**Product**
A battery-powered multirotor drone that sprays crops from its own tank.

**Who needs it and why**
- Small farms, spraying contractors and agricultural colleges, who order from a catalogue and do their own upkeep.
- They treat wet, steep or small plots that a tractor would rut or can't reach.

**Spraying**
- Payload: 25 L of liquid (25 kg).
- At least 5 L/min in total at 3 bar, over a swath of at least 5 m.
- Takes standard 15 mm flanged spray tips, changed by hand.

**Flight**
- 0.16 h per charge on a sortie that starts full and sprays, at 8 kW average.
- If one motor stops with a full tank, the drone must still land under control.
- Firm landings and hard pull-ups at full weight: twice its weight, shared evenly by its supports.

**Battery**
- The catalogue's existing pack: 51.8 V, 28 Ah, 10 kg, 180 wide x 256 long x 94 mm high, with sockets and handle on one end.
- Swapped in the field without tools.

**Size and mass**
- At most 45 kg with battery and empty tank, so that two people can lift it.
- At most 3.3 m across when ready to fly, to suit a field track.
- Stows, standing on its own feet, to pass a shed door 0.9 m wide and 2.1 m high. One person does this without tools.

**Environment**
- Outdoors, in rain, dust and its own spray mist. Rinsed after work.
- Wetted parts must stand common crop chemicals.

**Upkeep**
- A damaged arm can be changed with hand tools, without soldering.

**Volume**
- 200 a year. Processes and suppliers are open.

# The design

**One motor may stop**

I start with weight. The water is 25 kg and the pack 10 kg. Eight arms of about 2.6 kg, and 12 kg of hub, tank and frame, bring it to 43 kg ready to fill, so 68 kg full. That is an estimate. Hover then takes 83 N from each of eight rotors.

Six rotors would mean fewer parts, but the motor failure rules them out. In a flat ring of six with alternating rotation, when one rotor stops, the opposite one must fall to zero to keep thrust, tilt and yaw in balance. Nothing is then left to steer with. The others rise to 1.5 times hover, and with the same rotors that is 1.5 x 111 = 167 N. In a ring of eight, the four hardest-worked rotors go to 1.41 times hover, 118 N, and the opposite one still pulls. Eight it is.

The 3.3 m limit sets the propellers. With motors on a 2,200 mm circle, neighbours stand 842 mm apart. Propellers of 787 mm leave 55 mm between discs and make 2,987 mm over the tips. Each turns at about 3,550 rpm in hover and needs 2.7 N m, or 2.7 x 372 = 1.0 kW. I take a direct-drive outrunner rated 3.4 N m, 6.5 at peak. With one motor dead the busiest rotors need 1.41 x 2.7 = 3.8 N m, which is enough to land on but not to carry on working. Full thrust is 150 N a rotor, 1,200 N in all, about 1.8 times the full weight.

A reducer would add wear and mass for torque that the motor already has. Two 6901 bearings, 17 mm apart, carry the shaft. The shaft's head takes the bell's pull, and a circlip hands it to the lower bearing.

**Eight arms through one door**

Folding down fails at once: the motor lies 932 mm from the fold, and the fold is 540 mm above the floor. Folding sideways fails too, since neighbouring pivots are 129 mm apart and each arm carries nozzles 200 mm apart. So the arms fold upward like an umbrella, with the propellers turned along them. The top is then at 540 + 932 + 394 = 1,866 mm.

The pivots lie on a 168 mm radius. There the 92 mm motor bells pass each other by about 2 mm when folded; 3 mm further in and they would touch.

At full thrust an arm bends its root with 150 N x 0.932 m = 140 N m. An over-centre latch would be quick, but it needs adjustment and carries the load on a small hook. I use a threaded collar. The turned socket lies in a U-shaped block, and the collar runs over a half-round lip on that block, about 50 mm from the pivot. The force there is 140 / 0.05 = 2.8 kN, carried by metal on metal and not by friction. The 8 mm pivot screw, in double shear, sees 2,650 / 100 mm² = 26 MPa. Folded, two ball plungers hold the arm until the same collar is screwed down on the upper hub plate.

The arm tube is 7075, 35 mm across with a 1.2 mm wall. At the socket's mouth it sees 150 x 822 / 1,041 mm³ = 118 MPa, and it sags 21 mm. A 25 mm tube of that wall would sag 61 mm. Carbon would be lighter, but the tube needs holes for a pin, a peg and its leads, and aluminium has no layers to split there. I pay for that in mass.

The root blocks are bolted between two 3 mm aluminium plates, 55 mm apart. At 200 a year the plates are laser-cut, and sockets and collars are turned. There are 1,600 motor pods, so they are moulded in glass-filled nylon, as two shells that clamp the tube. Metal sleeves take the motor screws' preload off the nylon.

The blades are of the same nylon, moulded round brass bushes. At 5,000 rpm I estimate a pull of 3.1 kN on each, so the eye, brass web included, sees 3,100 / 184 mm² = 17 MPa.

**Hanging water, pack and legs**

The tank goes under the hub, close to the middle, so that the balance shifts little as it empties. It is rotationally moulded in HDPE, which suits chemicals and this volume. It has a tower in front and a low deck behind. The deck holds about 18 L, the tower 7 and the filler column 2, so roughly 27 L to the brim. Four M6 screws hang it from two bent-tube hoops, with shims for the scatter of its shrinkage.

The pack lies in a sheet tray over the low deck. Its middle is 48 mm behind the hub's axis, which helps to offset the filler column and radar in front. It slides in from the rear against a stop, and two straps hold it.

The legs are 22 x 2.5 mm tube, bent soft and then aged, butt-welded under the hub and clamped there. They have no screw holes. At twice full weight each foot takes 68 x 9.81 x 2 / 4 = 334 N, 236 mm outside its clamp. That makes 79 N m, or 117 MPa in the tube. This is close to what weld-softened 6061 holds, so a bar lies inside each butt weld. The feet also stand 85 mm fore or aft of the tube, which twists it at the clamps with 334 x 0.085 = 28 N m.

**The spray line**

Nozzles under the tank would be simple, but they would spray a narrow strip onto the drone's own legs. I hang a bar with two nozzles under each arm, 105 mm inboard of the motor, where the rotor's wash drives the spray down. Sixteen size 01 tips give 16 x 0.39 = 6.2 L/min at 3 bar. Two bought diaphragm pumps of 5 L/min each feed the left and right sides. They sit in open side cages. An anti-drip valve closes each bar.

**Current, leads and water**

Hover draws about 188 A with a full tank, and full thrust up to 550 A for seconds. Each pole therefore has two 300 A plugs and two 25 mm² leads. A power board between the hub plates splits this into eight keyed sockets, so an arm unplugs without soldering. The board stands inside a shroud that is sealed to both plates. The finger openings above it stay open under the canopy, so the board is lacquered too, once its sockets and terminals are on and their contacts are masked. Arm leads pass over the pivot through the socket's fork. The hoses to the side arms hang in bights that the folding arm draws out.

**Building and mending it**

Arms are built complete on the bench, bolted to the lower plate and plugged in, and then the upper plate closes the hub. Landing frame, hoops and tray follow. The tank slides in from the front, then come cages, pumps, canopy and propellers, and the pack last. To change an arm I take off antenna, canopy and upper plate, and at the front the camera's panel. I free the arm's plugs and hose, cut the sealant round its leads, back off the collar and pull the pivot screw. The root block stays. It is hand-tool work, but not quick, and the shroud needs fresh sealant on top and round the leads.

**Check against the brief**

- Payload, 25 L: my sum of 27 L to the brim is only 8% over, so it isn't shown yet; to be measured, and the tank made deeper if it falls short.
- Flow: 6.2 L/min by the tips' rating; the pressure that reaches them is to be measured. Swath: to be tested.
- Tips: met, standard 15 mm flange under a bayonet cap.
- Flight time: 8 kW x 0.16 h = 1.28 kWh from a 1.45 kWh pack, which leaves 12%. Whether the pack may be drained that far is a question for its maker. The average is plausible because the water is gone in about 4 minutes. Hovering full throughout would empty the pack in 8.9 minutes, short of the target. To be flown.
- One motor stopped: thrust is sufficient, 118 N of 150; control is to be tested.
- Twice the weight: to be tested. Full thrust is 1,200 N against 2 x 667 N, so a pull-up stays under this load. In a landing the leg tube has little to spare at its welds. These, the twist at the clamps and the tank's mounts need drop tests, also on uneven ground. Before them I must work out what the bar in each weld carries, with its 0.3 mm of play, and thicken the tube if that is too little.
- Battery: met, plugs and straps by hand, but the pack slides in only 3 mm under the rear clamps' screw heads, and the tolerances there have still to be added up.
- Mass: 43 kg estimated against 45, which leaves little room; to be weighed.
- Span: met, 2,987 mm.
- Door: met, 802 mm over the side cages and 1,866 mm high, with the propellers along the arms. Only the drag of the motors' magnets keeps them there, so a strap for the blades must be added.
- Stowing by one person without tools: met, since the plungers hold each arm of about 2.6 kg while its collar is turned, but each arm takes 8 turns to free and 18 to secure.
- Weather, rinsing and chemicals: to be tested. Copper sprays corrode aluminium, so the nozzle stems and branch tubes must change to stainless steel or a resistant plastic. The canopy is open over the arm roots, so some spray reaches the units on the upper plate. Their boards are ordered coated; their plugs and the radio's fan have no protection, and need sealed types or a cover.
- Arm change: no soldering; the access is to be tried on a finished hub.
- Volume: the processes suit 200 a year; not costed.

Three more weak spots stay open. The folded motor bells clear each other by only 2 mm. I have yet to work out how far the arms can tilt at their collars, about 900 mm below; if it is too far, the pivots must move outward. The aircraft has no stop button: the radio cuts the motors, and pulling the plugs isolates it. Nobody can reach those plugs past turning propellers, so the flight controller stops the rotors by itself if the radio fails on the ground. After 1 s without the radio's signal it lands the drone, or keeps it down. It cuts all eight motors once they are asked for less than half the empty weight, 43 x 9.81 / 2 = 211 N in all, and the inertial units have read steady gravity for 1 s. In the air so little thrust would let the drone fall, and they would read less than half of that. Nylon blades need an overspeed test, and before it a sum of their bending under lift.

The automatic stop is a setting and adds no part to the model. I won't release the drone before the stop has been shown to work on the ground, and to stay out of the way in flight.

design.py (build123d, millimetres) builds the pieces and their assembly, and ends with product, the parts list, where each made piece names the folder of its shop programs. Its other words: bodies: what moves as one, the first standing still; joins: how the copies of a body hold; joints: a tree, each at 0 in the pose drawn; stops: copies that meet at the end of a range; followers: pushed along until they touch; cables: drawn only; order: each copy with the way it comes from, and how far; show: about six seconds of the product at work; yearly: how many are made in a year; spec: the ratings, loads, sizes and flows of such a product; drives: what moves each axis; tools: tool points with their payload; balances: it walks, flies, swims or balances; tolerances: datums, sizes and fits that matter, by piece. Part 1 of 4:

FILE: design.py
"""Eight-rotor crop spraying drone, 25 L, with arms that fold upward."""

import functools
import itertools
import math

from build123d import *


# ---- Layout. The filler faces -y. Heights of hub and arm pieces count from the arms' axes.
WHEELBASE = 2200
ARMS = 8
ARM_Z = 540
ARM_ANGLES = [360 / ARMS * (k + 0.5) for k in range(ARMS)]  # rotors 1, 3, 5 and 7 turn clockwise, seen from above
MOTOR_R = WHEELBASE / 2
PROP_D = 787
PROP_ANGLES = (95, 86, 95, 95, 93, 92, 85, 93)
CLEAR = {3: 3.4, 4: 4.3, 5: 5.5, 6: 6.6}  # clearance holes
PITCH = {3: 0.5, 4: 0.7, 5: 0.8, 6: 1, 10: 1.5}
CAP_HEAD = {3: (5.5, 3, 2.5), 4: (7, 4, 3), 5: (8.5, 5, 4), 6: (10, 6, 5)}  # ISO 4762: diameter, height, key
LOCK_NUT = {6: (10, 5.2, 7)}  # ISO 7040: across flats, thread, height
WASHER_4, WASHER_6 = 0.8, 1.6  # ISO 7089, thickness
CLINCH_HOLE = 5.4  # for an M4 self-clinching nut
LEAD_IN = 0.5
DRAFT = 1

# ---- Hub
PLATE_T = 3
HUB_LOW, HUB_HIGH = -28, 27  # the plates' inner faces
LOWER_FLAT, LOWER_CORNER, UPPER_FLAT = 200, 209, 188
STANDOFF_R, STANDOFF_D = 108, 8
DIAGONALS = (45, 135, 225, 315)
DECK_OPENING_R, DECK_OPENING_D = 76, 34  # a finger's way to the arm plugs
SHROUD_D, SHROUD_WALL, SHROUD_H, WEEP_D = 2 * STANDOFF_R - STANDOFF_D - 1, 2, HUB_HIGH - HUB_LOW - 0.2, 3  # a wall between the plates keeps spray off the power board
SHROUD_NOTCHES = ((ARM_ANGLES, (13, 7)), ([90], (19, 19)))  # for the arms' leads and the battery's: width and depth; sealant closes them round the leads
GROMMET_HOLE, WIDE_GROMMET_HOLE = 12, 22  # a cable lug passes the wide one
BATTERY_GROMMETS, PUMP_GROMMETS, SENSOR_GROMMET = [(-13, 184), (13, 184)], [(176, -26), (-176, 26)], (0, -120)
GROMMETS, DECK_GROMMETS = [*PUMP_GROMMETS, SENSOR_GROMMET], [(135, 0), (-135, 0)]
SENSOR_OPENING = (0, -116)
MANIFOLD_X, MANIFOLD_SCREW = 114, 12
BOARD_FLAT, BOARD_T, BOARD_SPACER, BOARD_SCREW_R = 80, 2, 8, 72
BOARD_Z = HUB_LOW + BOARD_SPACER
ARM_PLUG_R, ARM_PLUG_PITCH, ARM_PLUG_PIN, ARM_PLUG = 62, 10.9, 6.2, (21, 10, 29)  # XT90
TERMINALS = [(x, y) for x in (-13, 13) for y in (26, 0)]  # two for minus, two for plus
TERMINAL_W, TERMINAL_H, TERMINAL_PINS, TERMINAL_PITCH, TERMINAL_PIN = 16, 16, 6, 2.54, 1.5  # press-fit, M8, with six rows of six pins
OUTLETS = [(-22, -32), (22, -32)]  # XT30, for the avionics and the pumps
OUTLET_PITCH, OUTLET_PIN, OUTLET_H = 5, 1.85, 17
BATTERY_VOLTS, MOTOR_AMPS, MOTOR_PEAK_AMPS = 51.8, 34, 68

# ---- Root joint; lengths count outward from the pivot
PIVOT_R, PIVOT_D = 168, 8
FOLD = 90  # upright, where the collar is screwed down on the upper plate
BLOCK_W, BLOCK_IN, BLOCK_OUT, CRADLE_D = 50, -38, 45, 36.2
LIP_L, LIP_D = 10, 42.9
BLOCK_SCREWS = [(x, side * 21.8) for x in (-30, 20) for side in (-1, 1)]
BLOCK_TAP, BLOCK_DRILL = 9, 12
FRAME_SCREW = 5
NOTCH_W = 36
SOCKET_D, SOCKET_LAND_D, SOCKET_BORE, SOCKET_BORE_FROM = 35.6, 36.1, 25, 16
FORK_W, FORK_L = 16, 20
BUSH_D, BUSH_L = 10, 8
# Two ball plungers drop into hardened bushes, and hold the raised arm with 5.5 N m until its collar is screwed down
DETENT_AT, DETENT_BALL, DETENT_STROKE, PLUNGER_D, PLUNGER_L = 20, 6, 2, 10, 19
STRIKE_D, STRIKE_BORE, STRIKE_L, STRIKE_FACE = 8, 5, 8, SOCKET_D / 2 - 0.1  # DIN 179
RIM_FROM, RIM_TO, DRAG_RING_AT, DRAG_RING_BORE, DRAG_RING_CORD, GROOVE_W = 56, 62, 59, 39.5, 2, 2.7  # an O-ring, squeezed 12 % and greased with silicone, keeps the collar from shaking loose
LOCK_D, LOCK_PITCH, LOCK_FROM, LOCK_TO, LOCK_TRAVEL, LOCK_RELIEF_D = 42, 1.5, RIM_TO + GROOVE_W, 95, 12, 40  # M42 x 1.5
COLLAR_D, COLLAR_L, COLLAR_MOUTH, COLLAR_MOUTH_L = 48, 45, 43, 33
SLEEVE_D, SLEEVE_TO, TUBE_FROM, GLUE_GAP = 40, 110, 60, 0.1
TUBE_PIN_D, TUBE_PIN_L = 4, 45
TUBE_PIN_AT = BLOCK_OUT + COLLAR_L + LOCK_TRAVEL + TUBE_PIN_D / 2
TUBE_D, TUBE_WALL = 35, 1.2
TIE_R = 870  # from the hub's axis

# ---- Motor pod; lengths count from the motor's axis
TUBE_END = 30
TUBE_L = MOTOR_R + TUBE_END - PIVOT_R - TUBE_FROM
POD_IN, POD_BOX_OUT, POD_OUT, POD_NOSE = -150, -50, 26, 39
POD_W, POD_CORNER, POD_WALL = 60, 6, 3
POD_SLIT = 0.15  # each shell stands back by this much: tightened, they squeeze the tube and meet on their bosses
POD_SLEEVE_R, POD_NOSE_R = TUBE_D / 2 + POD_WALL, 22
POD_BOX_H, POD_SEAT_H, POD_BOSS_D, POD_POST = 31, 25, 9.5, 10.5
MOTOR_SCREWS = [(x, y) for x in (-14, 14) for y in (-24, 24)]
LID_SCREWS = [(x, y) for x in (-143, -57) for y in (-24, 24)]
LID_BOSS_END, MOTOR_BOSS_END = -6.8, -8.8  # where the screws' washers bear
LIMITER_D, LIMITER_L, LIMITER_BOSS_D = 7, POD_SEAT_H - MOTOR_BOSS_END - 2 * POD_SLIT, 11.4  # metal sleeves take the motor screws' preload off the nylon
PILOT_D, PILOT_H, PILOT_WALL, PILOT_GAP = 23.8, 1.5, 2, 12  # two arcs centre the motor in its bearing bore
POD_DRAINS, POD_DRAIN_D = [(x, y) for x in (-100, 0) for y in (-24, 24)], 3
POD_RIBS, POD_RIB_T, POD_RIB_END = (-132, -76, -48, -36), 2.2, (12, -16)
POD_KEEL = (56, 30, -32)  # length, width, underside
PEG_X, PEG_D = -42, 6  # keeps the pod from turning on the tube
LEAD_HOLE_X, LEAD_HOLE_D, LEAD_BORE, LEAD_LINER_END, LEAD_NOTCH_W, LEAD_NOTCH_Z = -125, 20, 15.5, 12.5, 12, 21
PHASE_PLUG, CONTROLLER_PLUG = (13, 18, 6.4), (14.5, 10)  # each passes the opening that its leads do
PHASE_PINS, PHASE_PIN_D, PLUG_NOSE = (-5.5, 0, 5.5), 4, 5
LID_L, LID_T, LID_FIN_H, LID_PAD, LID_FINS, LID_FIN_W = 59, 3, 5, 13, 9, 3
ESC = (74, 36, 9)
ESC_X, ESC_SCREW_X, ESC_SCREW_Z, ESC_EAR_W = -107, (-126, -83), 21, 9
ESC_UNDER, ESC_END, PHASE_Z = POD_BOX_H - ESC[2], ESC_X + ESC[0] / 2, POD_SEAT_H - 0.5
LAMP_BOARD_D, LAMP_BOARD_T, LAMP_PADS = 34, 1.6, [(0, -2), (0, 2)]
LENS_D, LENS_L, LENS_WALL, LENS_FLANGE_D, LENS_FLANGE_T, LENS_FLUTES = 36, 26, 2.5, 39, 2.5, 10
LENS_X, LENS_FLAT = TUBE_END + LAMP_BOARD_T, 18.4

# ---- Motor; heights count from its mounting face
MOTOR_D, BASE_D, BASE_T, BASE_STEP_D, BASE_STEP_H, POST_D, POST_H = 92, 90, 2.5, 63, 6, 32, 26.5
BASE_VENTS, BASE_VENT_R, BASE_VENT_D = 12, 38, 7
LEAD_SLOT_R, LEAD_SLOT_L, LEAD_SLOT_W = 36.8, 22, 9  # the phase leads run under the base and rise inside the bell
BEARING_BORE, BEARING_D, BEARING_W, BEARING_RING, BEARING_SHOULDER = 12, 24, 6, 15.8, 21  # 6901
BEARINGS_Z, BEARING_SEAT_R = (3.5, POST_H - BEARING_W), (BEARING_D - 0.02) / 2  # an N7 seat, which still grips when the aluminium is hot
STATOR_D, STATOR_H, SLOTS, POLES, AIR_GAP = 83, 18, 36, 42, 0.5
RING_BORE, RING_FROM, RING_TO = 89, 4, 28
CAP_FROM, CAP_TOP, CAP_BOSS_D, CAP_BOSS_H, CAP_RECESS_D = 25, 31, 42, 34, 84
CAP_VENTS, CAP_VENT_R, CAP_VENT_D = 12, 33, 10
RIM_VENTS, RIM_VENT_W = 24, 6  # let the cooling air out round the bell
SHAFT_SEAT_D, SHAFT_PRESS, SHAFT_HEAD_D, SHAFT_HEAD_H, SHAFT_END = 14, 0.04, 17, 3, 0.6
CLIP_GROOVE_D, CLIP_GROOVE_W, CLIP_T, CLIP_Z = 11.5, 1.1, 1, 2.35  # DIN 471, 12 x 1
WAVE_D, WAVE_BORE, WAVE_T, WAVE_H = 15.7, 12.3, 0.25, RING_TO - POST_H + 0.4  # a wave washer takes up the end play and holds the circlip against the lower bearing
WAVE_TURNS, WAVES, WAVE_FREE = 4, 3.5, 3.5  # wound crest to crest, so that it presses over the whole stack of tolerances and springs back from solid

# ---- Propeller
# A blade pulls 1.6 kN in hover and 3.1 kN at 5000 rpm: 8.5 and 17 MPa in the eye's net section
BLADE_PIVOT, BLADE_PIN_D, BLADE_ROOT_W, BLADE_ROOT_T, BLADE_NECK, BLADE_NECK_T, WASHER_T = 30, 8, 32, 9.2, 18, 5.8, 0.5
HUB_T, HUB_END_R, HUB_MID_R, HUB_BOSS, HUB_BOSS_CORNER, TOP_PLATE_T = 6, 11, 24, (27, 36), 4, 3
HUB_SKIRT, HUB_RECESS_D = 2.5, CAP_BOSS_D + 0.4  # the ears reach down round the bell's boss
BLADE_THREAD, BLADE_PIN_SEAT = 6, 2.5  # the screw's shoulder bears in the hub and in the top plate, so its thread takes no shear
BLADE_BUSH_D, BLADE_BUSH_BORE, BUSH_WEB_D, BUSH_WEB_T = 12, BLADE_PIN_D + 0.05, 27, 1.2  # moulded in; its web spreads the pull over the eye
SPRING_D, SPRING_T, SPRING_FREE, SPRING_H = 18, 0.5, 1.1, 0.8  # 200 N under each blade give it 0.3 N m of friction
HUB_GAP = SPRING_H + BLADE_ROOT_T + WASHER_T
PROP_SCREWS = [(x, y) for x in (-8, 8) for y in (-13, 13)]
PROP_PITCH, BLADE_HEEL = 260, -15.6
# Blade stations: radius, leading edge, trailing edge, thickness, share of the full pitch angle
BLADE_ROWS = [(48, 14.5, -14.5, 5.4, 0), (66, 19, -20.5, 5.4, 0.2), (84, 24, -28, 5.2, 0.55), (104, 26, -34, 4.8, 0.86), (126, 26, -35, 4.4, 1),
              (152, 24.5, -34, 4.2, 1), (180, 22.5, -32, 3.9, 1), (210, 20.5, -29.5, 3.6, 1), (240, 18.5, -27, 3.3, 1), (270, 16.5, -24.5, 3, 1),
              (300, 14, -22, 2.7, 1), (330, 11.5, -19.5, 2.4, 1), (362, 8.5, -17, 2.1, 1), (PROP_D / 2, 4, -14, 1.8, 1)]
BLADE_EDGE, BLADE_CAMBER = 0.9, 0.03

# ---- Nozzle bar; heights count from the arm's axis
STEM_X, STEM_D, STEM_TOP, STEM_END, STEM_PORT, STEM_BORE_TO = -105, 17, -30, -108, -84, -76
STEM_CUP_D, STEM_CUP_END, STEM_HEAD_D, STEM_HEAD_H, STEM_TAP, STEM_PORT_D = 30, -36, 23, 8, 11, 6
STEM_KEY, STEM_KEY_L, STEM_PLAY = 10, 6.5, 0.1  # a flat on the head lies against a flat in the cup, so that the bar can't turn on its one screw
STEM_BORE, STEM_FLAT, STEM_FLAT_L, STEM_PORT_TAP = 4.2, 6.5, 12, 5  # the hose's elbow seals on the flat
NIPPLE_D, NIPPLE_PITCH, NIPPLE_HEX, NIPPLE_H, NIPPLE_THREAD = 10, 1, 16, 9, 7  # M10 x 1
BAR_Z, NOZZLE_Y = -129, 100
TEE_D, TEE_REACH, BRANCH_D, BRANCH_WALL, BRANCH_SOCKET_D, BRANCH_INSERT, WATERWAY = 17, 24, 11, 1.5, 15, 10, 8
TEE_TOP, TEE_END, TEE_TAP = STEM_END - NIPPLE_H - BAR_Z, -12, NIPPLE_THREAD + 1
ELBOW_REACH, ELBOW_END = 22, -20
BRANCH_L = NOZZLE_Y - ELBOW_REACH - TEE_REACH + 2 * BRANCH_INSERT
NOZZLE_D, NOZZLE_ENGAGE, LUG_D, LUG_R, LUG_Z, BAYONET_TURN, BAYONET_PLAY, BAYONET_HUMP, BAYONET_LEAD = 16, 10.5, 3.6, 10.5, 5, 60, 0.2, 0.2, 0.6
NOZZLE_CAP_D, NOZZLE_WING, TIP_D, TIP_FLANGE_D, TIP_FLANGE_T, TIP_SEAL_T = 23, 33, 12, 15, 2, 2.55  # standard 15 mm flanged spray tip
TIP_SEAL_FREE, TIP_FLATS = 3, 8  # the flats lie in the cap's slot, which sets the fan along the bar
VALVE_D, VALVE_H = 25, 17

# ---- Canopy; sizes of its inside
CANOPY_WALL, CANOPY_LOW, CANOPY_TOP, CANOPY_FLAT, CANOPY_CROWN, CANOPY_EDGE, CANOPY_DRAFT = 2, -27, 73, 200, 68, 3, 3
PETAL_SHOULDERS = {-90: 50, -45: 46, -135: 46, 0: 42, 180: 42, 45: 39, 135: 39, 90: 42}
PETAL_RIB = (102, 175, 6, 16, 3)  # from, to, half widths there, height
CHANNEL_FLOOR, CHANNEL_W, CHANNEL_FOOT, CHANNEL_HEAD = HUB_HIGH + PLATE_T + 1, 59, 118, 80
SLOT_W, SLOT_FROM, SLOT_CORNER = 51.2, 124, 8.5
WINDOW_W, WINDOW_TOP, WINDOW_CORNER = 82, 13, 10
SHEET_T = 2.5
PANEL_W, PANEL_TOP, PANEL_Y, PANEL_FOOT, PANEL_CUT, PANEL_SCREWS = 92, 18, -196, 24, 12, (-15, 15)
CAMERA_Z, CAMERA_D, HEADLAMP_X, HEADLAMP_D = -5, 12, 27, 12
BRACKET_W, BRACKET_FOOT, BRACKET_H, BRACKET_OFFSET, CANOPY_SCREW_Z = 16, 24, 32, 34, -5
FOOT_SCREW = 17  # from the upright's outer face
MAST_Y, MAST_FOOT_D, MAST_FOOT_H, MAST_D, MAST_SOCKET, MAST_L = -164, 14, 38, 5, 12, 88
MAST_HOLE = MAST_FOOT_D + 2
MAST_SCREWS, MAST_TAP = [(-3.8, 0), (3.8, 0)], 8  # two screws clock the foot
MAST_FLAT, MAST_LOCK_Z, MAST_NOTCH, ANTENNA_SOCKET = 1.8, MAST_FOOT_H - 4.5, 5, 5  # flats on the rod point the compass forward
ANTENNA_D, ANTENNA_H, ANTENNA_LEAD_AT, ANTENNA_LEAD_HOLE = 46, 11, (22, -152), 8
ANTENNA_PLUG_X, ANTENNA_PLUG = 8, (6.5, 12)  # the plug passes the canopy's hole
AERIAL_Z, AERIAL_D, AERIAL_FOOT, AERIAL_L, AERIAL_LEAN, AERIAL_TIE_Z = 172, 8, (-30, 20), 52, 48, 147  # the radio's, on the left front leg

# ---- Landing frame; heights count from the floor
LEG_D, LEG_WALL, SKID_WALL, LEG_BEND, WRAP_T = 22, 1.5, 2.5, 50, 2
CLAMP_W, CLAMP_L, CLAMP_GAP, CLAMP_CAP_T, CLAMP_SCREWS = 40, 20, 1, 3, [(0, -15), (0, 15)]  # the side frames are clamped, and have no holes
SPLICE_D, SPLICE_L = LEG_D - 2 * SKID_WALL - 0.3, 100  # a bar inside each butt weld
SADDLE_H, SADDLE_WASHER_H, SADDLE_W, SADDLE_L = 9, 2.5, 18, 24  # a bolted tube is cradled from both sides
HOOP_Z = ARM_Z + HUB_LOW - PLATE_T - SADDLE_H - LEG_D / 2
FRAME_Y = (PIVOT_R + FRAME_SCREW) * math.cos(math.radians(ARM_ANGLES[0]))
HOOP_Y = (PIVOT_R + FRAME_SCREW) * math.sin(math.radians(ARM_ANGLES[0]))
SHOULDER_X, SKID_X, SKID_Y, KNEE_Z, SKID_Z, SKID_RISE = 232, 302, 295, 184, 52, 22
WRAP_TOP, WRAP_RUN = 128, 75
CROSS_D, CROSS_Z, CROSS_EAR, CROSS_VENT = 20, 162, 6.5, 3
CROSS_L = 2 * (SKID_X - CROSS_EAR)
HOOP_X, HOOP_SPLAY, HOOP_LEG = 254, 6, 322
STAY_D, STAY_BORE, STAY_Z, STAY_L = 14, 8, 325, 73
STAY_SHIM = 5  # picked from 2 to 8, to suit the tank's width
CAGE_L, CAGE_W, CAGE_H, CAGE_T, CAGE_DOWN = 240, 104, 90, 3, 288  # the last: down the hoop's leg to the cage's underside
CAGE_SCREWS, CAGE_BAR, CAGE_WINDOW_R = (24, 68), 14, 6
PUMP_X, PUMP_AXIS_H, PUMP_SCREWS = 52, 32, [(x, y) for x in (-20, 20) for y in (-50, 10)]
BATTERY, BATTERY_Y = (180, 256, 94), 48
TRAY_T, TRAY_W, TRAY_DEPTH, TRAY_FLANGE_X, TRAY_FLANGE_L = 2.5, 190, 108, 174, 162
TRAY_STOP_W, TRAY_STOP_H = 160, 24  # the pack is pushed in against it
UNDER_HOOPS = HOOP_Z - LEG_D / 2 - SADDLE_WASHER_H
TRAY_Z = UNDER_HOOPS - TRAY_DEPTH
STRAP_W, STRAP_T, STRAP_REACH, STRAP_BAR, STRAP_SLOT, MAT_T = 25, 1.5, 76, 6, (3, 27), 3
STRAP_Y, STRAP_Z = 128, 55  # one strap passes over the pack and one behind it; their ends stay on bars in the tray's walls
HANDLE_W, HANDLE_REACH, HANDLE_T, HANDLE_Z = 136, 44, 12, 80  # on the pack

# ---- Tank
TANK_WALL, TANK_CORNER, TANK_BLEND, TANK_SEAM = 3.5, 12, 8, 6
TANK_X, TANK_FOOT_X, TANK_TOP_X = 214, 173, 168
TANK_FRONT, TANK_BROW, TANK_STEP, TANK_REAR = -160, -118, -86, 180  # step and rear
TANK_LOW, TANK_KNEE, TANK_SHOULDER, TANK_TOP, TANK_DECK, TANK_DECK_FALL = 178, 280, 408, 462, 362, 8
COLUMN_W, COLUMN_FRONT, COLUMN_LOW = 96, -264, 228
NECK_AT, NECK_TILT = (0, -243, 430), 13  # middle of the neck's shoulder
BULGE_D, BULGE_H, NECK_D, NECK_H, MOUTH_D = 118, 42, 83, 24, 66
NECK_THREAD_D, NECK_PITCH, NECK_TURNS, THREAD_TOP, THREAD_CREST, THREAD_FLANK = 88, 6, 2, -7, 1.6, 15  # a trapezoidal thread, 2.5 deep
THREAD_PLAY, THREAD_GROOVE, THREAD_RELIEF = 0.6, 2.6, 6  # the play takes the neck's scatter of 1 %, and leaves 1.9 of overlap a side
THROAT = [(45, -64), (43, -94), (12, -116)]  # below the bulge: radius, height
FILLER_D, FILLER_WALL, FILLER_H, FILLER_RIBS = 94, 3, 26, 24
GASKET_T, FILLER_SEAT = 3, 2  # sponge, free and squeezed: 110 N, or 2 N m on the cap
VENTS, VENT_R, VENT_D, VENT_STEM_D = 4, 4.5, 2.5, 3  # let in 6 L/min of air past an umbrella valve
FRONT_INSERTS = [(side * x, z) for side in (-1, 1) for x, z in ((154, 366), (101, 366), (101, 300), (148, 237), (110, 237), (148, 198), (110, 198))]
RADAR_INSERTS, UNIT_HOLE = [(-28, 258), (28, 258)], 6  # wide holes under washers take the scatter of the tank's shrinkage
INSERT, STAY_INSERT, INSERT_HEAD, WAIST_DEPTH, WAIST_L = (7, 9), (14, 16), 0.8, 0.8, 3  # M4 and M6: diameter and depth; blind, and moulded in, so the wall stays closed
SIGHT_X, SIGHT_D, SIGHT_BORE, SIGHT_FROM, SIGHT_TO, SIGHT_PORT_Z = 86, 14, 10, 232, 452, 212
SIGHT_TAIL_Z, BALANCE_X = SIGHT_TO + 6, 132  # a hose joins the tube's top to the air in the tank
CLIP_BAND, SIGHT_TIES_Z, RADAR_LEAD_D = 1.4, (412, 330), 2.5
SIGHT_Y = TANK_FRONT - INSERT_HEAD - CLIP_BAND - SIGHT_D / 2
OUTLET_Y, SUMP_D, SUMP_FLAT_D, SUMP_DEPTH, EMPTY_SWITCH_X = 25, 260, 116, 12, 38  # the floor falls to the outlet
# Tapped bosses are spin-welded into the wall. Each: thread, pitch, hole in the wall, flange, hub, height, depth
OUTLET_BOSS, PORT_BOSS, BOSS_FLANGE_T, OUTLET_STUD, PORT_STUD = (27, 2, 34, 46, 40, 12, TANK_WALL), (10, 1, 18, 26, 20, 2, 12), 2, 16, 15
SEAL_FREE, SEAL_T = 1.5, 1.2  # the flat seal under each fitting
COCK_FACE = TANK_FRONT - SIGHT_Y - BOSS_FLANGE_T - SEAL_T
CLIP_INSERTS, LEAD_CLIP_INSERT, SPRAY_BOX_SCREWS = FRONT_INSERTS[8:10], FRONT_INSERTS[7], FRONT_INSERTS[10:]
SPRAY_BOX, SPRAY_BOX_AT, LEVEL_SENSOR_Z = (68, 64, 22), (133, 215), 262

# ---- Plumbing but for the arm hoses
HOSE_D, MAIN_D, SUCTION_D, BARB_L, BARB_LEAN, BARB_KNEE = 6, 8, 12, 13, 45, 7
UNION_L, UNION_GRIP, STEM_HOSE_FROM, STEM_HOSE_L = 30, 13, 6, 44
METER_DROP, METER_L, METER_THREAD = 19, 56, 20
PUMP_BELL_Y = 22
PUMP_INLET, PUMP_OUTLET = ((-28, -38, PUMP_AXIS_H + 4), (-1, 0, 0), SUCTION_D), ((0, -38, PUMP_AXIS_H + 28), (0, 0, 1), MAIN_D)
MANIFOLD_H = 18
MANIFOLD_OUTLETS = [((-10, -20, -4.5), (0, -1, 0), HOSE_D), ((14, -13, -9), (1, 0, 0), HOSE_D), ((14, 13, -9), (1, 0, 0), HOSE_D), ((-10, 20, -4.5), (0, 1, 0), HOSE_D)]
MANIFOLD_INLET = ((14, 0, -13), (1, 0, 0), MAIN_D)
SIGHT_TAIL, BALANCE_TAIL, SHORT_BARB_L = ((SIGHT_D / 2, 0, SIGHT_TAIL_Z - SIGHT_TO), (1, 0, 0), HOSE_D), ((0, 0, 4), (0, 0, 1), HOSE_D), 10

# ---- Avionics
DECK_Z = HUB_HIGH + PLATE_T
CONTROLLER, PAD_T, RADIO, BUS_HUB, POWER_MODULE, REGULATOR, MODULE_R = (72, 44, 18), 3, (46, 36, 18), (46, 34, 12), (30, 44, 14), (40, 55, 18), 70
CAMERA_L, BATTERY_PLUG_D, BATTERY_PLUG_L, BATTERY_PLUG_Z = 14, 20, 36, 22
POLE_X, POLE_D, POLE_L = ((-39, -13), (39, 13)), (10, 12), 14  # the pack's sockets, minus and plus: two sizes, so the leads can't be swapped

ON_BASE = (Align.CENTER, Align.CENTER, Align.MIN)
HANGING = (Align.CENTER, Align.CENTER, Align.MAX)


def polar(r, angle):
    return r * math.cos(math.radians(angle)), r * math.sin(math.radians(angle))


def outline(points, plane=Plane.XZ):
    """A closed sketch through the points."""
    with BuildSketch(plane) as sketch:
        with BuildLine():
            Polyline(*points, close=True)
        make_face()
    return sketch.sketch


def pad(x0, x1, width, corner, z):
    """A rounded rectangle from x0 to x1 at height z."""
    with BuildSketch(Plane.XY.offset(z)) as sketch:
        with Locations(((x0 + x1) / 2, 0)):
            RectangleRounded(x1 - x0, width, corner)
    return sketch.sketch


def discs(points, d, plane=Plane.XY):
    with BuildSketch(plane) as sketch:
        with Locations(*points):
            Circle(d / 2)
    return sketch.sketch


def strip(points, t, plane=Plane.XZ):
    """The section of sheet t thick, bent to an inner radius of t, along this middle line."""
    with BuildSketch(plane) as sketch:
        with BuildLine():
            FilletPolyline(*points, radius=1.5 * t)
        trace(line_width=t)
    return sketch.sketch


def cored(d, floor, mouth):
    """A moulded hole that has the diameter d at its floor, and widens toward its mouth."""
    wider = abs(mouth - floor) * math.tan(math.radians(0.6 * DRAFT))
    with BuildPart() as core:
        revolve(outline([(0, floor), (d / 2, floor), (d / 2 + wider, mouth), (0, mouth)]), Axis.Z)
    return core.part


def windows(spans, low, high, corner, plane):
    with BuildSketch(plane) as sketch:
        for a, b in spans:
            with Locations(((a + b) / 2, (low + high) / 2)):
                RectangleRounded(b - a, high - low, corner)
    return sketch.sketch


def on_arms(points):
    """Points of a root block, for all eight arms, in the hub's plan."""
    return [tuple((Rot(0, 0, a) * Pos(PIVOT_R + x, y)).position)[:2] for a in ARM_ANGLES for x, y in points]


# ================================================================ Canopy and tank

def petal_plane(angle):
    """The sloping top of the canopy's petal that faces this way; its x runs outward."""
    shoulder = PETAL_SHOULDERS[angle]
    reach = CANOPY_FLAT - (shoulder - CANOPY_LOW) * math.tan(math.radians(CANOPY_DRAFT))
    fall = math.degrees(math.atan2(CANOPY_TOP - shoulder, reach - CANOPY_CROWN))
    return Plane(Rot(0, 0, angle) * Pos(CANOPY_CROWN, 0, CANOPY_TOP) * Rot(0, fall, 0))


def petal_rib(grow):
    start, end, narrow, wide, high = PETAL_RIB
    spread = grow * math.tan(math.radians(45 / 2))
    half = [(start - CANOPY_CROWN - spread, narrow + spread), (end - CANOPY_CROWN + spread, wide + spread)]
    with BuildPart() as rib:
        with BuildSketch(Plane.XY.offset(grow - 0.5)) as foot:
            add(outline([(x, -y) for x, y in half] + half[::-1], Plane.XY))
            fillet(foot.vertices(), high + 2 + spread)
        extrude(amount=high, taper=45)
        fillet(rib.edges().group_by(Axis.Z)[-1], CANOPY_EDGE + grow)
    return rib.part


@functools.cache
def canopy_form(grow):
    """The canopy's inside, which is the face of its former, or with grow its outside."""
    floor, top, foot = CHANNEL_FLOOR + grow, CANOPY_TOP + 2 * CANOPY_WALL, CHANNEL_W / 2 - grow
    head = foot + (top - floor) * math.tan(math.radians(CANOPY_DRAFT))
    with BuildPart() as channel:  # an arm stands in it when folded
        extrude(outline([(-foot, floor), (foot, floor), (head, top), (-head, top)], Plane.YZ), amount=CANOPY_FLAT + CHANNEL_W)
        split(bisect_by=Plane((CHANNEL_FOOT, 0, CHANNEL_FLOOR), z_dir=(top - CHANNEL_FLOOR, 0, CHANNEL_FOOT - CHANNEL_HEAD)).offset(grow))
    with BuildPart() as form:
        with BuildSketch(Plane.XY.offset(CANOPY_LOW)):
            RegularPolygon(CANOPY_FLAT + grow, ARMS, major_radius=False, rotation=ARM_ANGLES[0])
        extrude(amount=CANOPY_TOP + grow - CANOPY_LOW, taper=CANOPY_DRAFT)
        for angle in PETAL_SHOULDERS:
            split(bisect_by=petal_plane(angle).offset(grow), keep=Keep.BOTTOM)
        with PolarLocations(0, ARMS, ARM_ANGLES[0]):
            add(channel.part, mode=Mode.SUBTRACT)
        walls = form.faces().filter_by(lambda face: 0 < face.normal_at().Z < 0.1)
        ramps = form.faces().filter_by(lambda face: 0.5 < face.normal_at().Z < 0.8)
        shoulders = {e for e in walls.edges() if e.center().Z > floor + 1 and not 0.4 < abs((e % 0.5).Z) < 0.9}
        sills = {e for e in walls.edges() if abs(e.center().Z - floor) < 0.01 and e.center().length > CANOPY_FLAT}
        fillet(shoulders | sills | {e for e in ramps.edges() if e.center().Z > CANOPY_TOP - 8}, CANOPY_EDGE + grow)
        with Locations(*[petal_plane(angle) for angle in PETAL_SHOULDERS]):
            add(petal_rib(grow))
    return form.part


def bracket_place(angle, side):
    """On the lower plate, under the outer face of a canopy bracket's upright; x points outward."""
    return Rot(0, 0, angle) * Pos(CANOPY_FLAT + (CANOPY_LOW - HUB_LOW) * math.tan(math.radians(CANOPY_DRAFT)), side * BRACKET_OFFSET, HUB_LOW)


def canopy_screw_place(angle, side):
    """On the canopy's outer face; z points outward."""
    return bracket_place(angle, side) * Rot(0, -CANOPY_DRAFT, 0) * Pos(CANOPY_WALL, 0, CANOPY_SCREW_Z - HUB_LOW) * Rot(0, 90, 0)


BRACKETS = list(zip(DIAGONALS, (-1, 1, -1, 1)))


def make_canopy():
    with BuildPart() as canopy:
        add(canopy_form(CANOPY_WALL))
        add(canopy_form(0), mode=Mode.SUBTRACT)
        with BuildSketch(Plane.XY.offset(CANOPY_LOW)):
            with PolarLocations(SLOT_FROM + CANOPY_FLAT / 2, ARMS, ARM_ANGLES[0]):
                RectangleRounded(CANOPY_FLAT, SLOT_W, SLOT_CORNER)
            with Locations((0, MAST_Y)):
                Circle(MAST_HOLE / 2)
            with Locations(ANTENNA_LEAD_AT):
                Circle(ANTENNA_LEAD_HOLE / 2)
        extrude(amount=2 * CANOPY_TOP, mode=Mode.SUBTRACT)
        with BuildSketch(Plane.XZ.offset(CANOPY_FLAT)):
            with Locations((0, WINDOW_TOP - WINDOW_W / 2)):
                RectangleRounded(WINDOW_W, WINDOW_W, WINDOW_CORNER)
        extrude(amount=10, both=True, mode=Mode.SUBTRACT)
        with Locations(*[canopy_screw_place(*b) for b in BRACKETS]):
            Hole(CLEAR[5] / 2, 2 * CANOPY_WALL)
    return canopy.part


NECK = Pos(*NECK_AT) * Rot(NECK_TILT, 0, 0)
RIM = NECK * Pos(0, 0, NECK_H)
FRONT_INSERT_PLACES = [Pos(x, TANK_FRONT, z) * Rot(90, 0, 0) for x, z in FRONT_INSERTS] + [Pos(x, COLUMN_FRONT, z) * Rot(90, 0, 0) for x, z in RADAR_INSERTS]
STAY_INSERT_PLACES = [Pos(side * TANK_X, y, STAY_Z) * Rot(0, side * 90, 0) for side in (1, -1) for y in (-HOOP_Y, HOOP_Y)]
SIGHT_PORT = Pos(SIGHT_X, TANK_FRONT, SIGHT_PORT_Z) * Rot(90, 0, 0)
OUTLET = Pos(0, OUTLET_Y, TANK_LOW - SUMP_DEPTH) * Rot(180, 0, 0)
EMPTY_PORT = OUTLET * Pos(EMPTY_SWITCH_X, 0)
BROW = Plane((BALANCE_X, TANK_FRONT, TANK_SHOULDER), x_dir=(1, 0, 0), z_dir=(0, TANK_SHOULDER - TANK_TOP, TANK_BROW - TANK_FRONT))
BALANCE_CORNER = Vector(BALANCE_X, SIGHT_Y, SIGHT_TAIL_Z)
BALANCE_PORT = BROW.location * Pos(0, BROW.to_local_coords(BALANCE_CORNER).Y)
PORTS = [SIGHT_PORT, BALANCE_PORT, EMPTY_PORT]
TANK_INSERTS = [(FRONT_INSERT_PLACES, INSERT), (STAY_INSERT_PLACES, STAY_INSERT)]
TANK_HOLES = [(PORTS, PORT_BOSS[2]), ([OUTLET], OUTLET_BOSS[2]), ([RIM], MOUTH_D)]
FILLER_BORE = NECK_THREAD_D + 2 * THREAD_PLAY
FILLER_CREST_D, GASKET_BORE = NECK_D + 2 * THREAD_PLAY, MOUTH_D + 7
FILLER_THREAD_FROM = THREAD_TOP - (NECK_TURNS + 1) * NECK_PITCH + THREAD_PLAY  # the gasket lifts the cap onto the neck's lower flank
FILLER_LOW, FILLER_RIM_D = FILLER_SEAT + FILLER_WALL - FILLER_H, FILLER_D + 7


def thread_ridge(root_r, crest_r, crest, start, turns):
    """A right-hand ridge, which begins at the height start and is sunk 0.3 into its wall."""
    foot = root_r - 0.3
    half = crest / 2 + (crest_r - foot) * math.tan(math.radians(THREAD_FLANK))
    section = [(foot, start - half), (crest_r, start - crest / 2), (crest_r, start + crest / 2), (foot, start + half)]
    with BuildPart() as ridge:
        with BuildLine() as path:
            Helix(NECK_PITCH, turns * NECK_PITCH, crest_r, (0, 0, start))
        sweep(outline(section), path.wire(), is_frenet=True)
    return ridge.part


@functools.cache
def tank_hull():
    """A tower at the front, a low deck under the battery, a sump, and the filler column."""
    with BuildPart() as hull:
        side = [(TANK_FRONT, TANK_LOW), (TANK_REAR, TANK_LOW), (TANK_REAR, TANK_DECK - TANK_DECK_FALL), (TANK_STEP, TANK_DECK),
                (TANK_STEP, TANK_TOP), (TANK_BROW, TANK_TOP), (TANK_FRONT, TANK_SHOULDER)]
        extrude(outline(side, Plane.YZ), amount=TANK_X, both=True)
        half = [(TANK_FOOT_X, TANK_LOW), (TANK_X, TANK_KNEE), (TANK_X, TANK_SHOULDER), (TANK_TOP_X, TANK_TOP)]
        extrude(outline(half + [(-x, z) for x, z in half[::-1]]), amount=2 * TANK_REAR, both=True, mode=Mode.INTERSECT)
        fillet(hull.edges(), TANK_CORNER)
        with Locations(OUTLET):
            Cone(SUMP_D / 2, SUMP_FLAT_D / 2, SUMP_DEPTH, align=HANGING)
    with BuildPart() as column:
        side = [(TANK_BROW, TANK_LOW + 4), (TANK_BROW, TANK_TOP), (NECK_AT[1], TANK_TOP), (COLUMN_FRONT, TANK_DECK), (COLUMN_FRONT, COLUMN_LOW)]
        extrude(outline(side, Plane.YZ), amount=COLUMN_W / 2, both=True)
        split(bisect_by=Plane(NECK).offset(-TANK_CORNER), keep=Keep.BOTTOM)
        fillet(column.edges(), TANK_CORNER)
    with BuildPart() as both:
        add([hull.part, column.part])
        fillet(new_edges(hull.part, column.part, combined=both.part), TANK_SEAM)
    return both.part


def tank_neck(inset):
    with BuildPart() as neck:
        with BuildSketch(Plane.XZ) as profile:
            half = [(NECK_D / 2, NECK_H), (NECK_D / 2, 0), (BULGE_D / 2, 0), (BULGE_D / 2, -BULGE_H), *THROAT]
            add(outline(half + [(-r, z) for r, z in half[::-1]], Plane.XY))
            fillet(profile.vertices().filter_by(lambda v: abs(v.X) > NECK_D / 2), TANK_BLEND)
            offset(amount=-inset)
            split(bisect_by=Plane.YZ)
        revolve(axis=Axis.Z)
    return NECK * neck.part


@functools.cache
def tank_body():
    """The tank's outside, which is the face of its mould."""
    with BuildPart() as tank:
        add([tank_hull(), tank_neck(0), RIM * thread_ridge(NECK_D / 2, NECK_THREAD_D / 2, THREAD_CREST, THREAD_TOP - NECK_TURNS * NECK_PITCH, NECK_TURNS)])
    return tank.part


def insert_body(d, depth):
    """The wall melts into its hexagonal waist, which holds it against pull and torque. Its collar stands proud of the tank."""
    with BuildPart() as body:
        with Locations((0, 0, INSERT_HEAD)):
            Cylinder(d / 2, INSERT_HEAD + depth, align=HANGING)
        with BuildSketch(Plane.XY.offset(-depth / 3)):
            Circle(d)
            RegularPolygon(d / 2 - WAIST_DEPTH, 6, major_radius=False, mode=Mode.SUBTRACT)
        extrude(amount=-WAIST_L, mode=Mode.SUBTRACT)
    return body.part


def insert_cover(d, depth):
    """The wall that melts on over an insert."""
    with BuildPart() as cover:
        with Locations((0, 0, -TANK_WALL / 2)):
            Cylinder(d / 2 + TANK_WALL, depth + TANK_WALL / 2, align=HANGING)
        fillet(cover.edges().sort_by(Axis.Z)[0], TANK_WALL + 1)
    return cover.part


def tank_shell():
    with BuildPart() as room:
        add(tank_hull())
        hull, neck = offset(amount=-TANK_WALL), tank_neck(TANK_WALL)
        add(neck)
        fillet(new_edges(hull, neck, combined=room.part), 2.6)
    with BuildPart() as shell:
        add(tank_body())
        add(room.part, mode=Mode.SUBTRACT)
        for places, (d, depth) in TANK_INSERTS:
            cover, body = insert_cover(d, depth), insert_body(d, depth)
            with Locations(*places):
                add(cover)
                add(body, mode=Mode.SUBTRACT)
    return shell.part


def make_tank():
    with BuildPart() as tank:
        add(tank_shell())
        for places, d in TANK_HOLES:
            with Locations(*places):
                Hole(d / 2, 2 * TANK_WALL)
    return tank.part


def filler_body():
    """The cap's outside, with its vents."""
    rim = Plane.XY.offset(FILLER_LOW)
    with BuildPart() as cap:
        extrude(discs([(0, 0)], FILLER_D + 1, rim), amount=FILLER_H, taper=DRAFT)
        fillet(cap.edges().sort_by(Axis.Z)[-1], FILLER_WALL)
        extrude(discs([(0, 0)], FILLER_RIM_D, rim), amount=FILLER_WALL)
        with BuildSketch(rim):
            with PolarLocations(FILLER_D / 2 + 0.5, FILLER_RIBS):
                Rectangle(4, 2.6)
        extrude(amount=FILLER_H - 2 * FILLER_WALL, taper=DRAFT)
        Hole(VENT_STEM_D / 2)
        with PolarLocations(VENT_R, VENTS):
            Hole(VENT_D / 2)
    return cap.part


def make_filler_cap():
    """Its origin is the middle of the neck's rim."""
    groove = thread_ridge(FILLER_CREST_D / 2, FILLER_BORE / 2, THREAD_GROOVE, FILLER_THREAD_FROM, 0.5)
    with BuildPart() as cap:
        add(filler_body())
        with Locations((0, 0, FILLER_SEAT)):
            Cylinder(FILLER_CREST_D / 2, FILLER_H, align=HANGING, mode=Mode.SUBTRACT)
        Cylinder(FILLER_BORE / 2 + 0.1, THREAD_RELIEF, align=HANGING, mode=Mode.SUBTRACT)
        for k in range(2 * NECK_TURNS + 3):
            add(Pos(0, 0, k * NECK_PITCH / 2) * Rot(0, 0, 180 * k) * groove, mode=Mode.SUBTRACT)
    return cap.part


def make_cap_gasket():
    with BuildPart() as gasket:
        with BuildSketch():
            Circle(FILLER_CREST_D / 2 + 0.15)
            Circle(GASKET_BORE / 2, mode=Mode.SUBTRACT)
        extrude(amount=GASKET_T)
    return gasket.part


def make_sight_tube():
    with BuildPart() as tube:
        Cylinder(SIGHT_D / 2, SIGHT_TO - SIGHT_FROM, align=ON_BASE)
        Hole(SIGHT_BORE / 2)
    return tube.part


# ================================================================ Propeller

def blade_station(row, hand):
    """Upper and lower line of the blade's section, each from the leading to the trailing edge. hand: 1 turns anticlockwise."""
    r, lead, trail, thick, share = row
    slope, chord = math.tan(share * math.atan(PROP_PITCH / (2 * math.pi * r))), lead - trail
    lines = []
    for side in (1, -1):
        points = []
        for u in (0, 0.06, 0.18, 0.35, 0.55, 0.78, 1):
            y = lead - u * chord
            body = (thick - BLADE_EDGE) * 2.6 * math.sqrt(u) * (1 - u)
            z = y * slope + share * BLADE_CAMBER * chord * (4 * u * (1 - u) - 0.6) + side * (BLADE_EDGE + body) / 2
            points.append((r - BLADE_PIVOT, hand * y, z))
        lines.append(points)
    return lines


def blade(hand):
    sections = []
    for row in BLADE_ROWS:
        upper, lower = blade_station(row, hand)
        with BuildLine() as rim:
            Spline(*upper)
            Line(upper[-1], lower[-1])
            Spline(*lower[::-1])
            Line(lower[0], upper[0])
        sections.append(Face(rim.wire()))
    with BuildPart() as piece:
        loft(sections)
        with BuildSketch():
            SlotCenterPoint((BLADE_NECK / 2, 0), (BLADE_NECK, 0), BLADE_ROOT_W)
        extrude(amount=BLADE_NECK_T / 2, both=True)
        Cylinder(BLADE_ROOT_W / 2, BLADE_ROOT_T)
        split(bisect_by=Plane.YZ.offset(BLADE_HEEL))  # a flat for the gate
        Cylinder(BUSH_WEB_D / 2, BUSH_WEB_T, mode=Mode.SUBTRACT)
        Hole(BLADE_BUSH_D / 2)
    return piece.part


BUSH_HALF = [(BLADE_BUSH_D / 2, BLADE_ROOT_T / 2), (BLADE_BUSH_D / 2, BUSH_WEB_T / 2), (BUSH_WEB_D / 2, BUSH_WEB_T / 2)]


def make_blade_bush():
    with BuildPart() as bush:
        revolve(outline([(0, 0), (0, BLADE_ROOT_T / 2), *BUSH_HALF, (BUSH_WEB_D / 2, 0)]), Axis.Z)
        mirror(about=Plane.XY)
        Hole(BLADE_BUSH_BORE / 2)
    return bush.part


def make_blade_cw():
    return blade(-1)


def make_blade_ccw():
    return blade(1)


def propeller_plan():
    """The outline of the hub and of its top plate: two ears, on tangents to a round middle."""
    lean = math.degrees(math.acos((HUB_MID_R - HUB_END_R) / BLADE_PIVOT))
    mid, end = polar(HUB_MID_R, lean), polar(HUB_END_R, lean)
    with BuildSketch() as plan:
        with BuildLine():
            for s in (1, -1):
                ear = [(s * (BLADE_PIVOT + end[0]), side * end[1]) for side in (s, -s)]
                ThreePointArc((-s * mid[0], s * mid[1]), (0, s * HUB_MID_R), (s * mid[0], s * mid[1]))
                Line((s * mid[0], s * mid[1]), ear[0])
                ThreePointArc(ear[0], (s * (BLADE_PIVOT + HUB_END_R), 0), ear[1])
                Line(ear[1], (s * mid[0], -s * mid[1]))
        make_face()
    return plan.sketch


BLADE_PIVOTS = [(BLADE_PIVOT, 0), (-BLADE_PIVOT, 0)]
BOSS_TO_PIVOT = (HUB_BOSS[0] / 2 - HUB_BOSS_CORNER - BLADE_PIVOT, HUB_BOSS[1] / 2 - HUB_BOSS_CORNER)
BLADE_FOLD = round(math.degrees(math.atan2(*BOSS_TO_PIVOT[::-1]) - math.asin((BLADE_ROOT_W / 2 + HUB_BOSS_CORNER) / math.hypot(*BOSS_TO_PIVOT))), 1)


def make_propeller_hub():
    with BuildPart() as hub:
        extrude(Pos(0, 0, -HUB_SKIRT) * propeller_plan(), amount=HUB_SKIRT + HUB_T, dir=(0, 0, 1))
        Cylinder(HUB_RECESS_D / 2, HUB_SKIRT, align=HANGING, mode=Mode.SUBTRACT)
        with BuildSketch(Plane.XY.offset(HUB_T)):
            RectangleRounded(*HUB_BOSS, HUB_BOSS_CORNER)  # spaces the top plate, and stops a folded blade
        extrude(amount=HUB_GAP)
        Hole(SHAFT_HEAD_D / 2)
        with Locations(*PROP_SCREWS):
            Hole(CLEAR[4] / 2)
        with Locations(*[(*p, HUB_T) for p in BLADE_PIVOTS]):
            CounterBoreHole(BLADE_THREAD / 2, BLADE_PIN_D / 2, BLADE_PIN_SEAT)
    return hub.part


def make_propeller_plate():
    with BuildPart() as plate:
        extrude(propeller_plan(), amount=TOP_PLATE_T, dir=(0, 0, 1))
        Hole(SHAFT_SEAT_D / 2)
        with Locations(*PROP_SCREWS):
            Hole(CLEAR[4] / 2)
        with Locations(*BLADE_PIVOTS):
            Hole(BLADE_PIN_D / 2)
    return plate.part


# ================================================================ Hub

STANDOFFS = [polar(STANDOFF_R, a) for a in DIAGONALS]
BOARD_SCREWS = [polar(BOARD_SCREW_R, a) for a in DIAGONALS]
MANIFOLD_SCREWS = [(side * MANIFOLD_X, y) for side in (1, -1) for y in (-MANIFOLD_SCREW, MANIFOLD_SCREW)]
FOOT_SCREWS = [tuple((bracket_place(*b) * Pos(-FOOT_SCREW, 0)).position)[:2] for b in BRACKETS] + [(y, PANEL_Y + FOOT_SCREW) for y in PANEL_SCREWS]
FRAME_SCREWS = on_arms([(FRAME_SCREW, 0)])


def make_lower_plate():
    with BuildPart() as plate:
        with BuildSketch():
            RegularPolygon(LOWER_FLAT, ARMS, major_radius=False, rotation=ARM_ANGLES[0])
            RegularPolygon(LOWER_CORNER, ARMS, major_radius=False, mode=Mode.INTERSECT)
            with Locations(*on_arms(BLOCK_SCREWS), *STANDOFFS, *MANIFOLD_SCREWS, *FOOT_SCREWS):
                Circle(CLEAR[4] / 2, mode=Mode.SUBTRACT)
            for points, d in ((FRAME_SCREWS, CLEAR[6]), (BOARD_SCREWS, CLEAR[3]), (GROMMETS, GROMMET_HOLE), (BATTERY_GROMMETS, WIDE_GROMMET_HOLE), ([(0, BOARD_FLAT + 12)], WEEP_D)):
                with Locations(*points):
                    Circle(d / 2, mode=Mode.SUBTRACT)
        extrude(amount=PLATE_T)
    return plate.part


def make_upper_plate():
    notch_from = PIVOT_R - SOCKET_D / 2 - 0.05  # a folded arm leans on the notch's end
    with BuildPart() as plate:
        with BuildSketch():
            RegularPolygon(UPPER_FLAT, ARMS, major_radius=False, rotation=ARM_ANGLES[0])
            with PolarLocations(notch_from + UPPER_FLAT / 2, ARMS, ARM_ANGLES[0]):
                SlotOverall(UPPER_FLAT, NOTCH_W, mode=Mode.SUBTRACT)
            with Locations(*on_arms(BLOCK_SCREWS), *STANDOFFS):
                Circle(CLEAR[4] / 2, mode=Mode.SUBTRACT)
            with PolarLocations(DECK_OPENING_R, len(DIAGONALS), DIAGONALS[0]):
                Circle(DECK_OPENING_D / 2, mode=Mode.SUBTRACT)
            for points, d in (([SENSOR_OPENING], WIDE_GROMMET_HOLE), (DECK_GROMMETS, GROMMET_HOLE), ([(x, MAST_Y) for x, _ in MAST_SCREWS], CLEAR[3])):
                with Locations(*points):
                    Circle(d / 2, mode=Mode.SUBTRACT)
        extrude(amount=PLATE_T)
    return plate.part


def make_power_board():
    with BuildPart() as board:
        with BuildSketch():
            RegularPolygon(BOARD_FLAT, ARMS, major_radius=False, rotation=ARM_ANGLES[0])
            with Locations(*BOARD_SCREWS):
                Circle(3.2 / 2, mode=Mode.SUBTRACT)
            with PolarLocations(ARM_PLUG_R, ARMS, ARM_ANGLES[0]):
                with GridLocations(0, ARM_PLUG_PITCH, 1, 2):
                    Circle(ARM_PLUG_PIN / 2, mode=Mode.SUBTRACT)
            for places, pitch, columns, rows, d in ((TERMINALS, TERMINAL_PITCH, TERMINAL_PINS, TERMINAL_PINS, TERMINAL_PIN), (OUTLETS, OUTLET_PITCH, 1, 2, OUTLET_PIN)):
                with Locations(*places):
                    with GridLocations(pitch, pitch, columns, rows):
                        Circle(d / 2, mode=Mode.SUBTRACT)
        extrude(amount=BOARD_T)
    return board.part

def make_board_shroud():
    """. It stands inside the standoffs, bedded in sealant on both plates."""
    with BuildPart() as shroud:
        Cylinder(SHROUD_D / 2, SHROUD_H, align=ON_BASE)
        Hole(SHROUD_D / 2 - SHROUD_WALL)
        for angles, (width, depth) in SHROUD_NOTCHES:
            with Locations(*[Rot(0, 0, a) * Pos(SHROUD_D / 2, 0, SHROUD_H) for a in angles]):
                Box(4 * SHROUD_WALL, width, depth, align=HANGING, mode=Mode.SUBTRACT)
    return shroud.part


def make_damping_pad():
    with BuildPart() as foam:
        extrude(pad(-CONTROLLER[0] / 2, CONTROLLER[0] / 2, CONTROLLER[1], 3, 0), amount=PAD_T)
    return foam.part


def make_canopy_bracket():
    """. Its upright leans with the canopy's skirt."""
    lean = Rot(0, -CANOPY_DRAFT, 0)
    top = (lean * Pos(-SHEET_T / 2, 0, BRACKET_H)).position
    corner = (top.X + (top.Z - SHEET_T / 2) * math.tan(math.radians(CANOPY_DRAFT)), SHEET_T / 2)
    with BuildPart() as bracket:
        extrude(strip([(-BRACKET_FOOT, SHEET_T / 2), corner, (top.X, top.Z)], SHEET_T), amount=BRACKET_W / 2, both=True)
        with Locations((-FOOT_SCREW, 0, SHEET_T), lean * Pos(0, 0, CANOPY_SCREW_Z - HUB_LOW) * Rot(0, 90, 0)):
            Hole(CLINCH_HOLE / 2, SHEET_T + 1)
    return bracket.part


def make_front_panel():
    """Its origin lies on the lower plate, under its face; x points forward."""
    high = PANEL_TOP - HUB_LOW
    with BuildPart() as panel:
        extrude(strip([(-PANEL_FOOT, SHEET_T / 2), (-SHEET_T / 2, SHEET_T / 2), (-SHEET_T / 2, high)], SHEET_T), amount=PANEL_W / 2, both=True)
        for side in (-1, 1):  # the foot clears the root blocks
            corner = [(-PANEL_FOOT, side * PANEL_W / 2), (-PANEL_FOOT, side * (PANEL_W / 2 - PANEL_CUT)), (PANEL_CUT - PANEL_FOOT, side * PANEL_W / 2)]
            extrude(outline(corner, Plane.XY), amount=SHEET_T, both=True, mode=Mode.SUBTRACT)
        with Locations(*[(-FOOT_SCREW, y, SHEET_T) for y in PANEL_SCREWS]):
            Hole(CLINCH_HOLE / 2, SHEET_T + 1)
        extrude(discs([(y, CAMERA_Z - HUB_LOW) for y in (-HEADLAMP_X, 0, HEADLAMP_X)], CAMERA_D + 0.2, Plane.YZ), amount=-SHEET_T, mode=Mode.SUBTRACT)
    return panel.part


MAST_FOOT_OUTSIDE = [(MAST_FOOT_D / 2 - LEAD_IN, 0), (MAST_FOOT_D / 2, LEAD_IN), (MAST_FOOT_D / 2, MAST_FOOT_H - 2.5), (MAST_FOOT_D / 2 - 2.5, MAST_FOOT_H)]


def make_mast_foot():
    with BuildPart() as foot:
        revolve(outline([(0, 0), *MAST_FOOT_OUTSIDE, (0, MAST_FOOT_H)]), Axis.Z)
        with Locations((0, 0, MAST_FOOT_H)):
            Hole((MAST_D + GLUE_GAP) / 2, MAST_SOCKET)
        with Locations(*[Pos(*p) * Rot(180, 0, 0) for p in MAST_SCREWS]):
            CounterBoreHole((3 - PITCH[3]) / 2, 3 / 2, MAST_TAP, MAST_TAP + 2)
        extrude(discs([(0, MAST_LOCK_Z)], 3, Plane.XZ), amount=MAST_FOOT_D, mode=Mode.SUBTRACT)
    return foot.part


MAST_NOTCH_Z = MAST_LOCK_Z - MAST_FOOT_H + MAST_SOCKET
MAST_FLATS = [(MAST_NOTCH_Z - MAST_NOTCH / 2, MAST_NOTCH_Z + MAST_NOTCH / 2), (MAST_L - ANTENNA_SOCKET - 1, MAST_L)]


def make_mast_rod():
    with BuildPart() as rod:
        Cylinder(MAST_D / 2, MAST_L, align=ON_BASE)
        for low, high in MAST_FLATS:
            with Locations((0, -MAST_FLAT - MAST_D / 2, low)):
                Box(MAST_D, MAST_D, high - low, align=ON_BASE, mode=Mode.SUBTRACT)
    return rod.part


# ================================================================ Root joint and arm

def block_section(stock=0):
    """The section of the root block, across the arm; it is extruded with stock in the cradle."""
    with BuildSketch(Plane.YZ) as section:
        with Locations((0, (HUB_LOW + HUB_HIGH) / 2)):
            RectangleRounded(BLOCK_W, HUB_HIGH - HUB_LOW, 0.5)
        with Locations((0, HUB_HIGH)):
            SlotCenterToCenter(2 * HUB_HIGH, CRADLE_D - 2 * stock, rotation=90, mode=Mode.SUBTRACT)
    return section.sketch


def make_root_block():
    """Its origin is the pivot; x runs out along the arm. The collar passes over the half-round lip."""
    end = BLOCK_OUT + LIP_L
    with BuildPart() as lip:
        revolve(outline([(BLOCK_OUT, CRADLE_D / 2), (BLOCK_OUT, LIP_D / 2), (end - LEAD_IN, LIP_D / 2), (end, LIP_D / 2 - LEAD_IN), (end, CRADLE_D / 2)], Plane.XY), Axis.X, -180)
    with BuildPart() as block:
        extrude(Pos(BLOCK_IN, 0, 0) * block_section(), amount=BLOCK_OUT - BLOCK_IN, dir=(1, 0, 0))
        add(lip.part)
        with Locations(Plane.XZ):
            Hole(PIVOT_D / 2)
            with Locations((0, DETENT_AT)):
                Hole(PLUNGER_D / 2)
        with Locations(*[Pos(x, y, z) * Rot(flip, 0, 0) for x, y in BLOCK_SCREWS for z, flip in ((HUB_HIGH, 0), (HUB_LOW, 180))]):
            CounterBoreHole((4 - PITCH[4]) / 2, 4 / 2, BLOCK_TAP, BLOCK_DRILL)
        with Locations((FRAME_SCREW, 0, 0)):
            Hole(6 / 2, -HUB_LOW)
    return block.part


FORK_TIP = -16
FORK_TIP_R = math.sqrt((SOCKET_D / 2) ** 2 - FORK_TIP**2)
SOCKET_NECK = [(SOCKET_D / 2, 0), (SOCKET_D / 2, BLOCK_OUT - 1), (SOCKET_LAND_D / 2, BLOCK_OUT), (SOCKET_LAND_D / 2, RIM_FROM), (LIP_D / 2 - 0.3, RIM_FROM), (LIP_D / 2, RIM_FROM + 0.3)]
SOCKET_SLEEVE = [(LIP_D / 2, RIM_TO - LEAD_IN), (LOCK_D / 2, RIM_TO), (LOCK_D / 2, LOCK_TO - 1), (SLEEVE_D / 2, LOCK_TO), (SLEEVE_D / 2, SLEEVE_TO - 1), (SLEEVE_D / 2 - 1, SLEEVE_TO)]
SOCKET_GROOVES = ((DRAG_RING_AT - GROOVE_W / 2, DRAG_RING_BORE), (RIM_TO, LOCK_RELIEF_D))  # the O-ring's, and the thread's relief
SOCKET_SEAT = [((TUBE_D + GLUE_GAP) / 2 + LEAD_IN, SLEEVE_TO), ((TUBE_D + GLUE_GAP) / 2, SLEEVE_TO - LEAD_IN), ((TUBE_D + GLUE_GAP) / 2, TUBE_FROM), (SOCKET_BORE / 2, TUBE_FROM)]


def make_arm_socket():
    """Its origin is the pivot; z runs out along the arm. The leads pass between the cheeks of the fork."""
    tip = (FORK_TIP_R, FORK_TIP)
    with BuildPart() as socket:
        with BuildSketch(Plane.XZ):
            with BuildLine():
                RadiusArc(tip, SOCKET_NECK[0], -SOCKET_D / 2)
                Polyline(*SOCKET_NECK, *SOCKET_SLEEVE, *SOCKET_SEAT, (SOCKET_BORE / 2, SOCKET_BORE_FROM), (0, SOCKET_BORE_FROM), (0, FORK_TIP), tip)
            make_face()
        revolve(axis=Axis.Z)
        for z, d in SOCKET_GROOVES:
            with BuildSketch(Plane.XY.offset(z)):
                Circle(COLLAR_D / 2)
                Circle(d / 2, mode=Mode.SUBTRACT)
            extrude(amount=GROOVE_W, mode=Mode.SUBTRACT)
        with BuildSketch(Plane.YZ):
            with Locations((0, -FORK_W / 2)):
                SlotOverall(2 * FORK_L + FORK_W, FORK_W, rotation=90)
        extrude(amount=SOCKET_D, both=True, mode=Mode.SUBTRACT)
        for z, d in ((0, BUSH_D), (DETENT_AT, STRIKE_D), (TUBE_PIN_AT, TUBE_PIN_D)):
            extrude(discs([(0, z)], d, Plane.XZ), amount=LOCK_D, both=True, mode=Mode.SUBTRACT)
    return socket.part


COLLAR_OUTSIDE = [(COLLAR_D / 2 - LEAD_IN, 0), (COLLAR_D / 2, LEAD_IN), (COLLAR_D / 2, COLLAR_L - 1.5), (COLLAR_D / 2 - 1.5, COLLAR_L)]
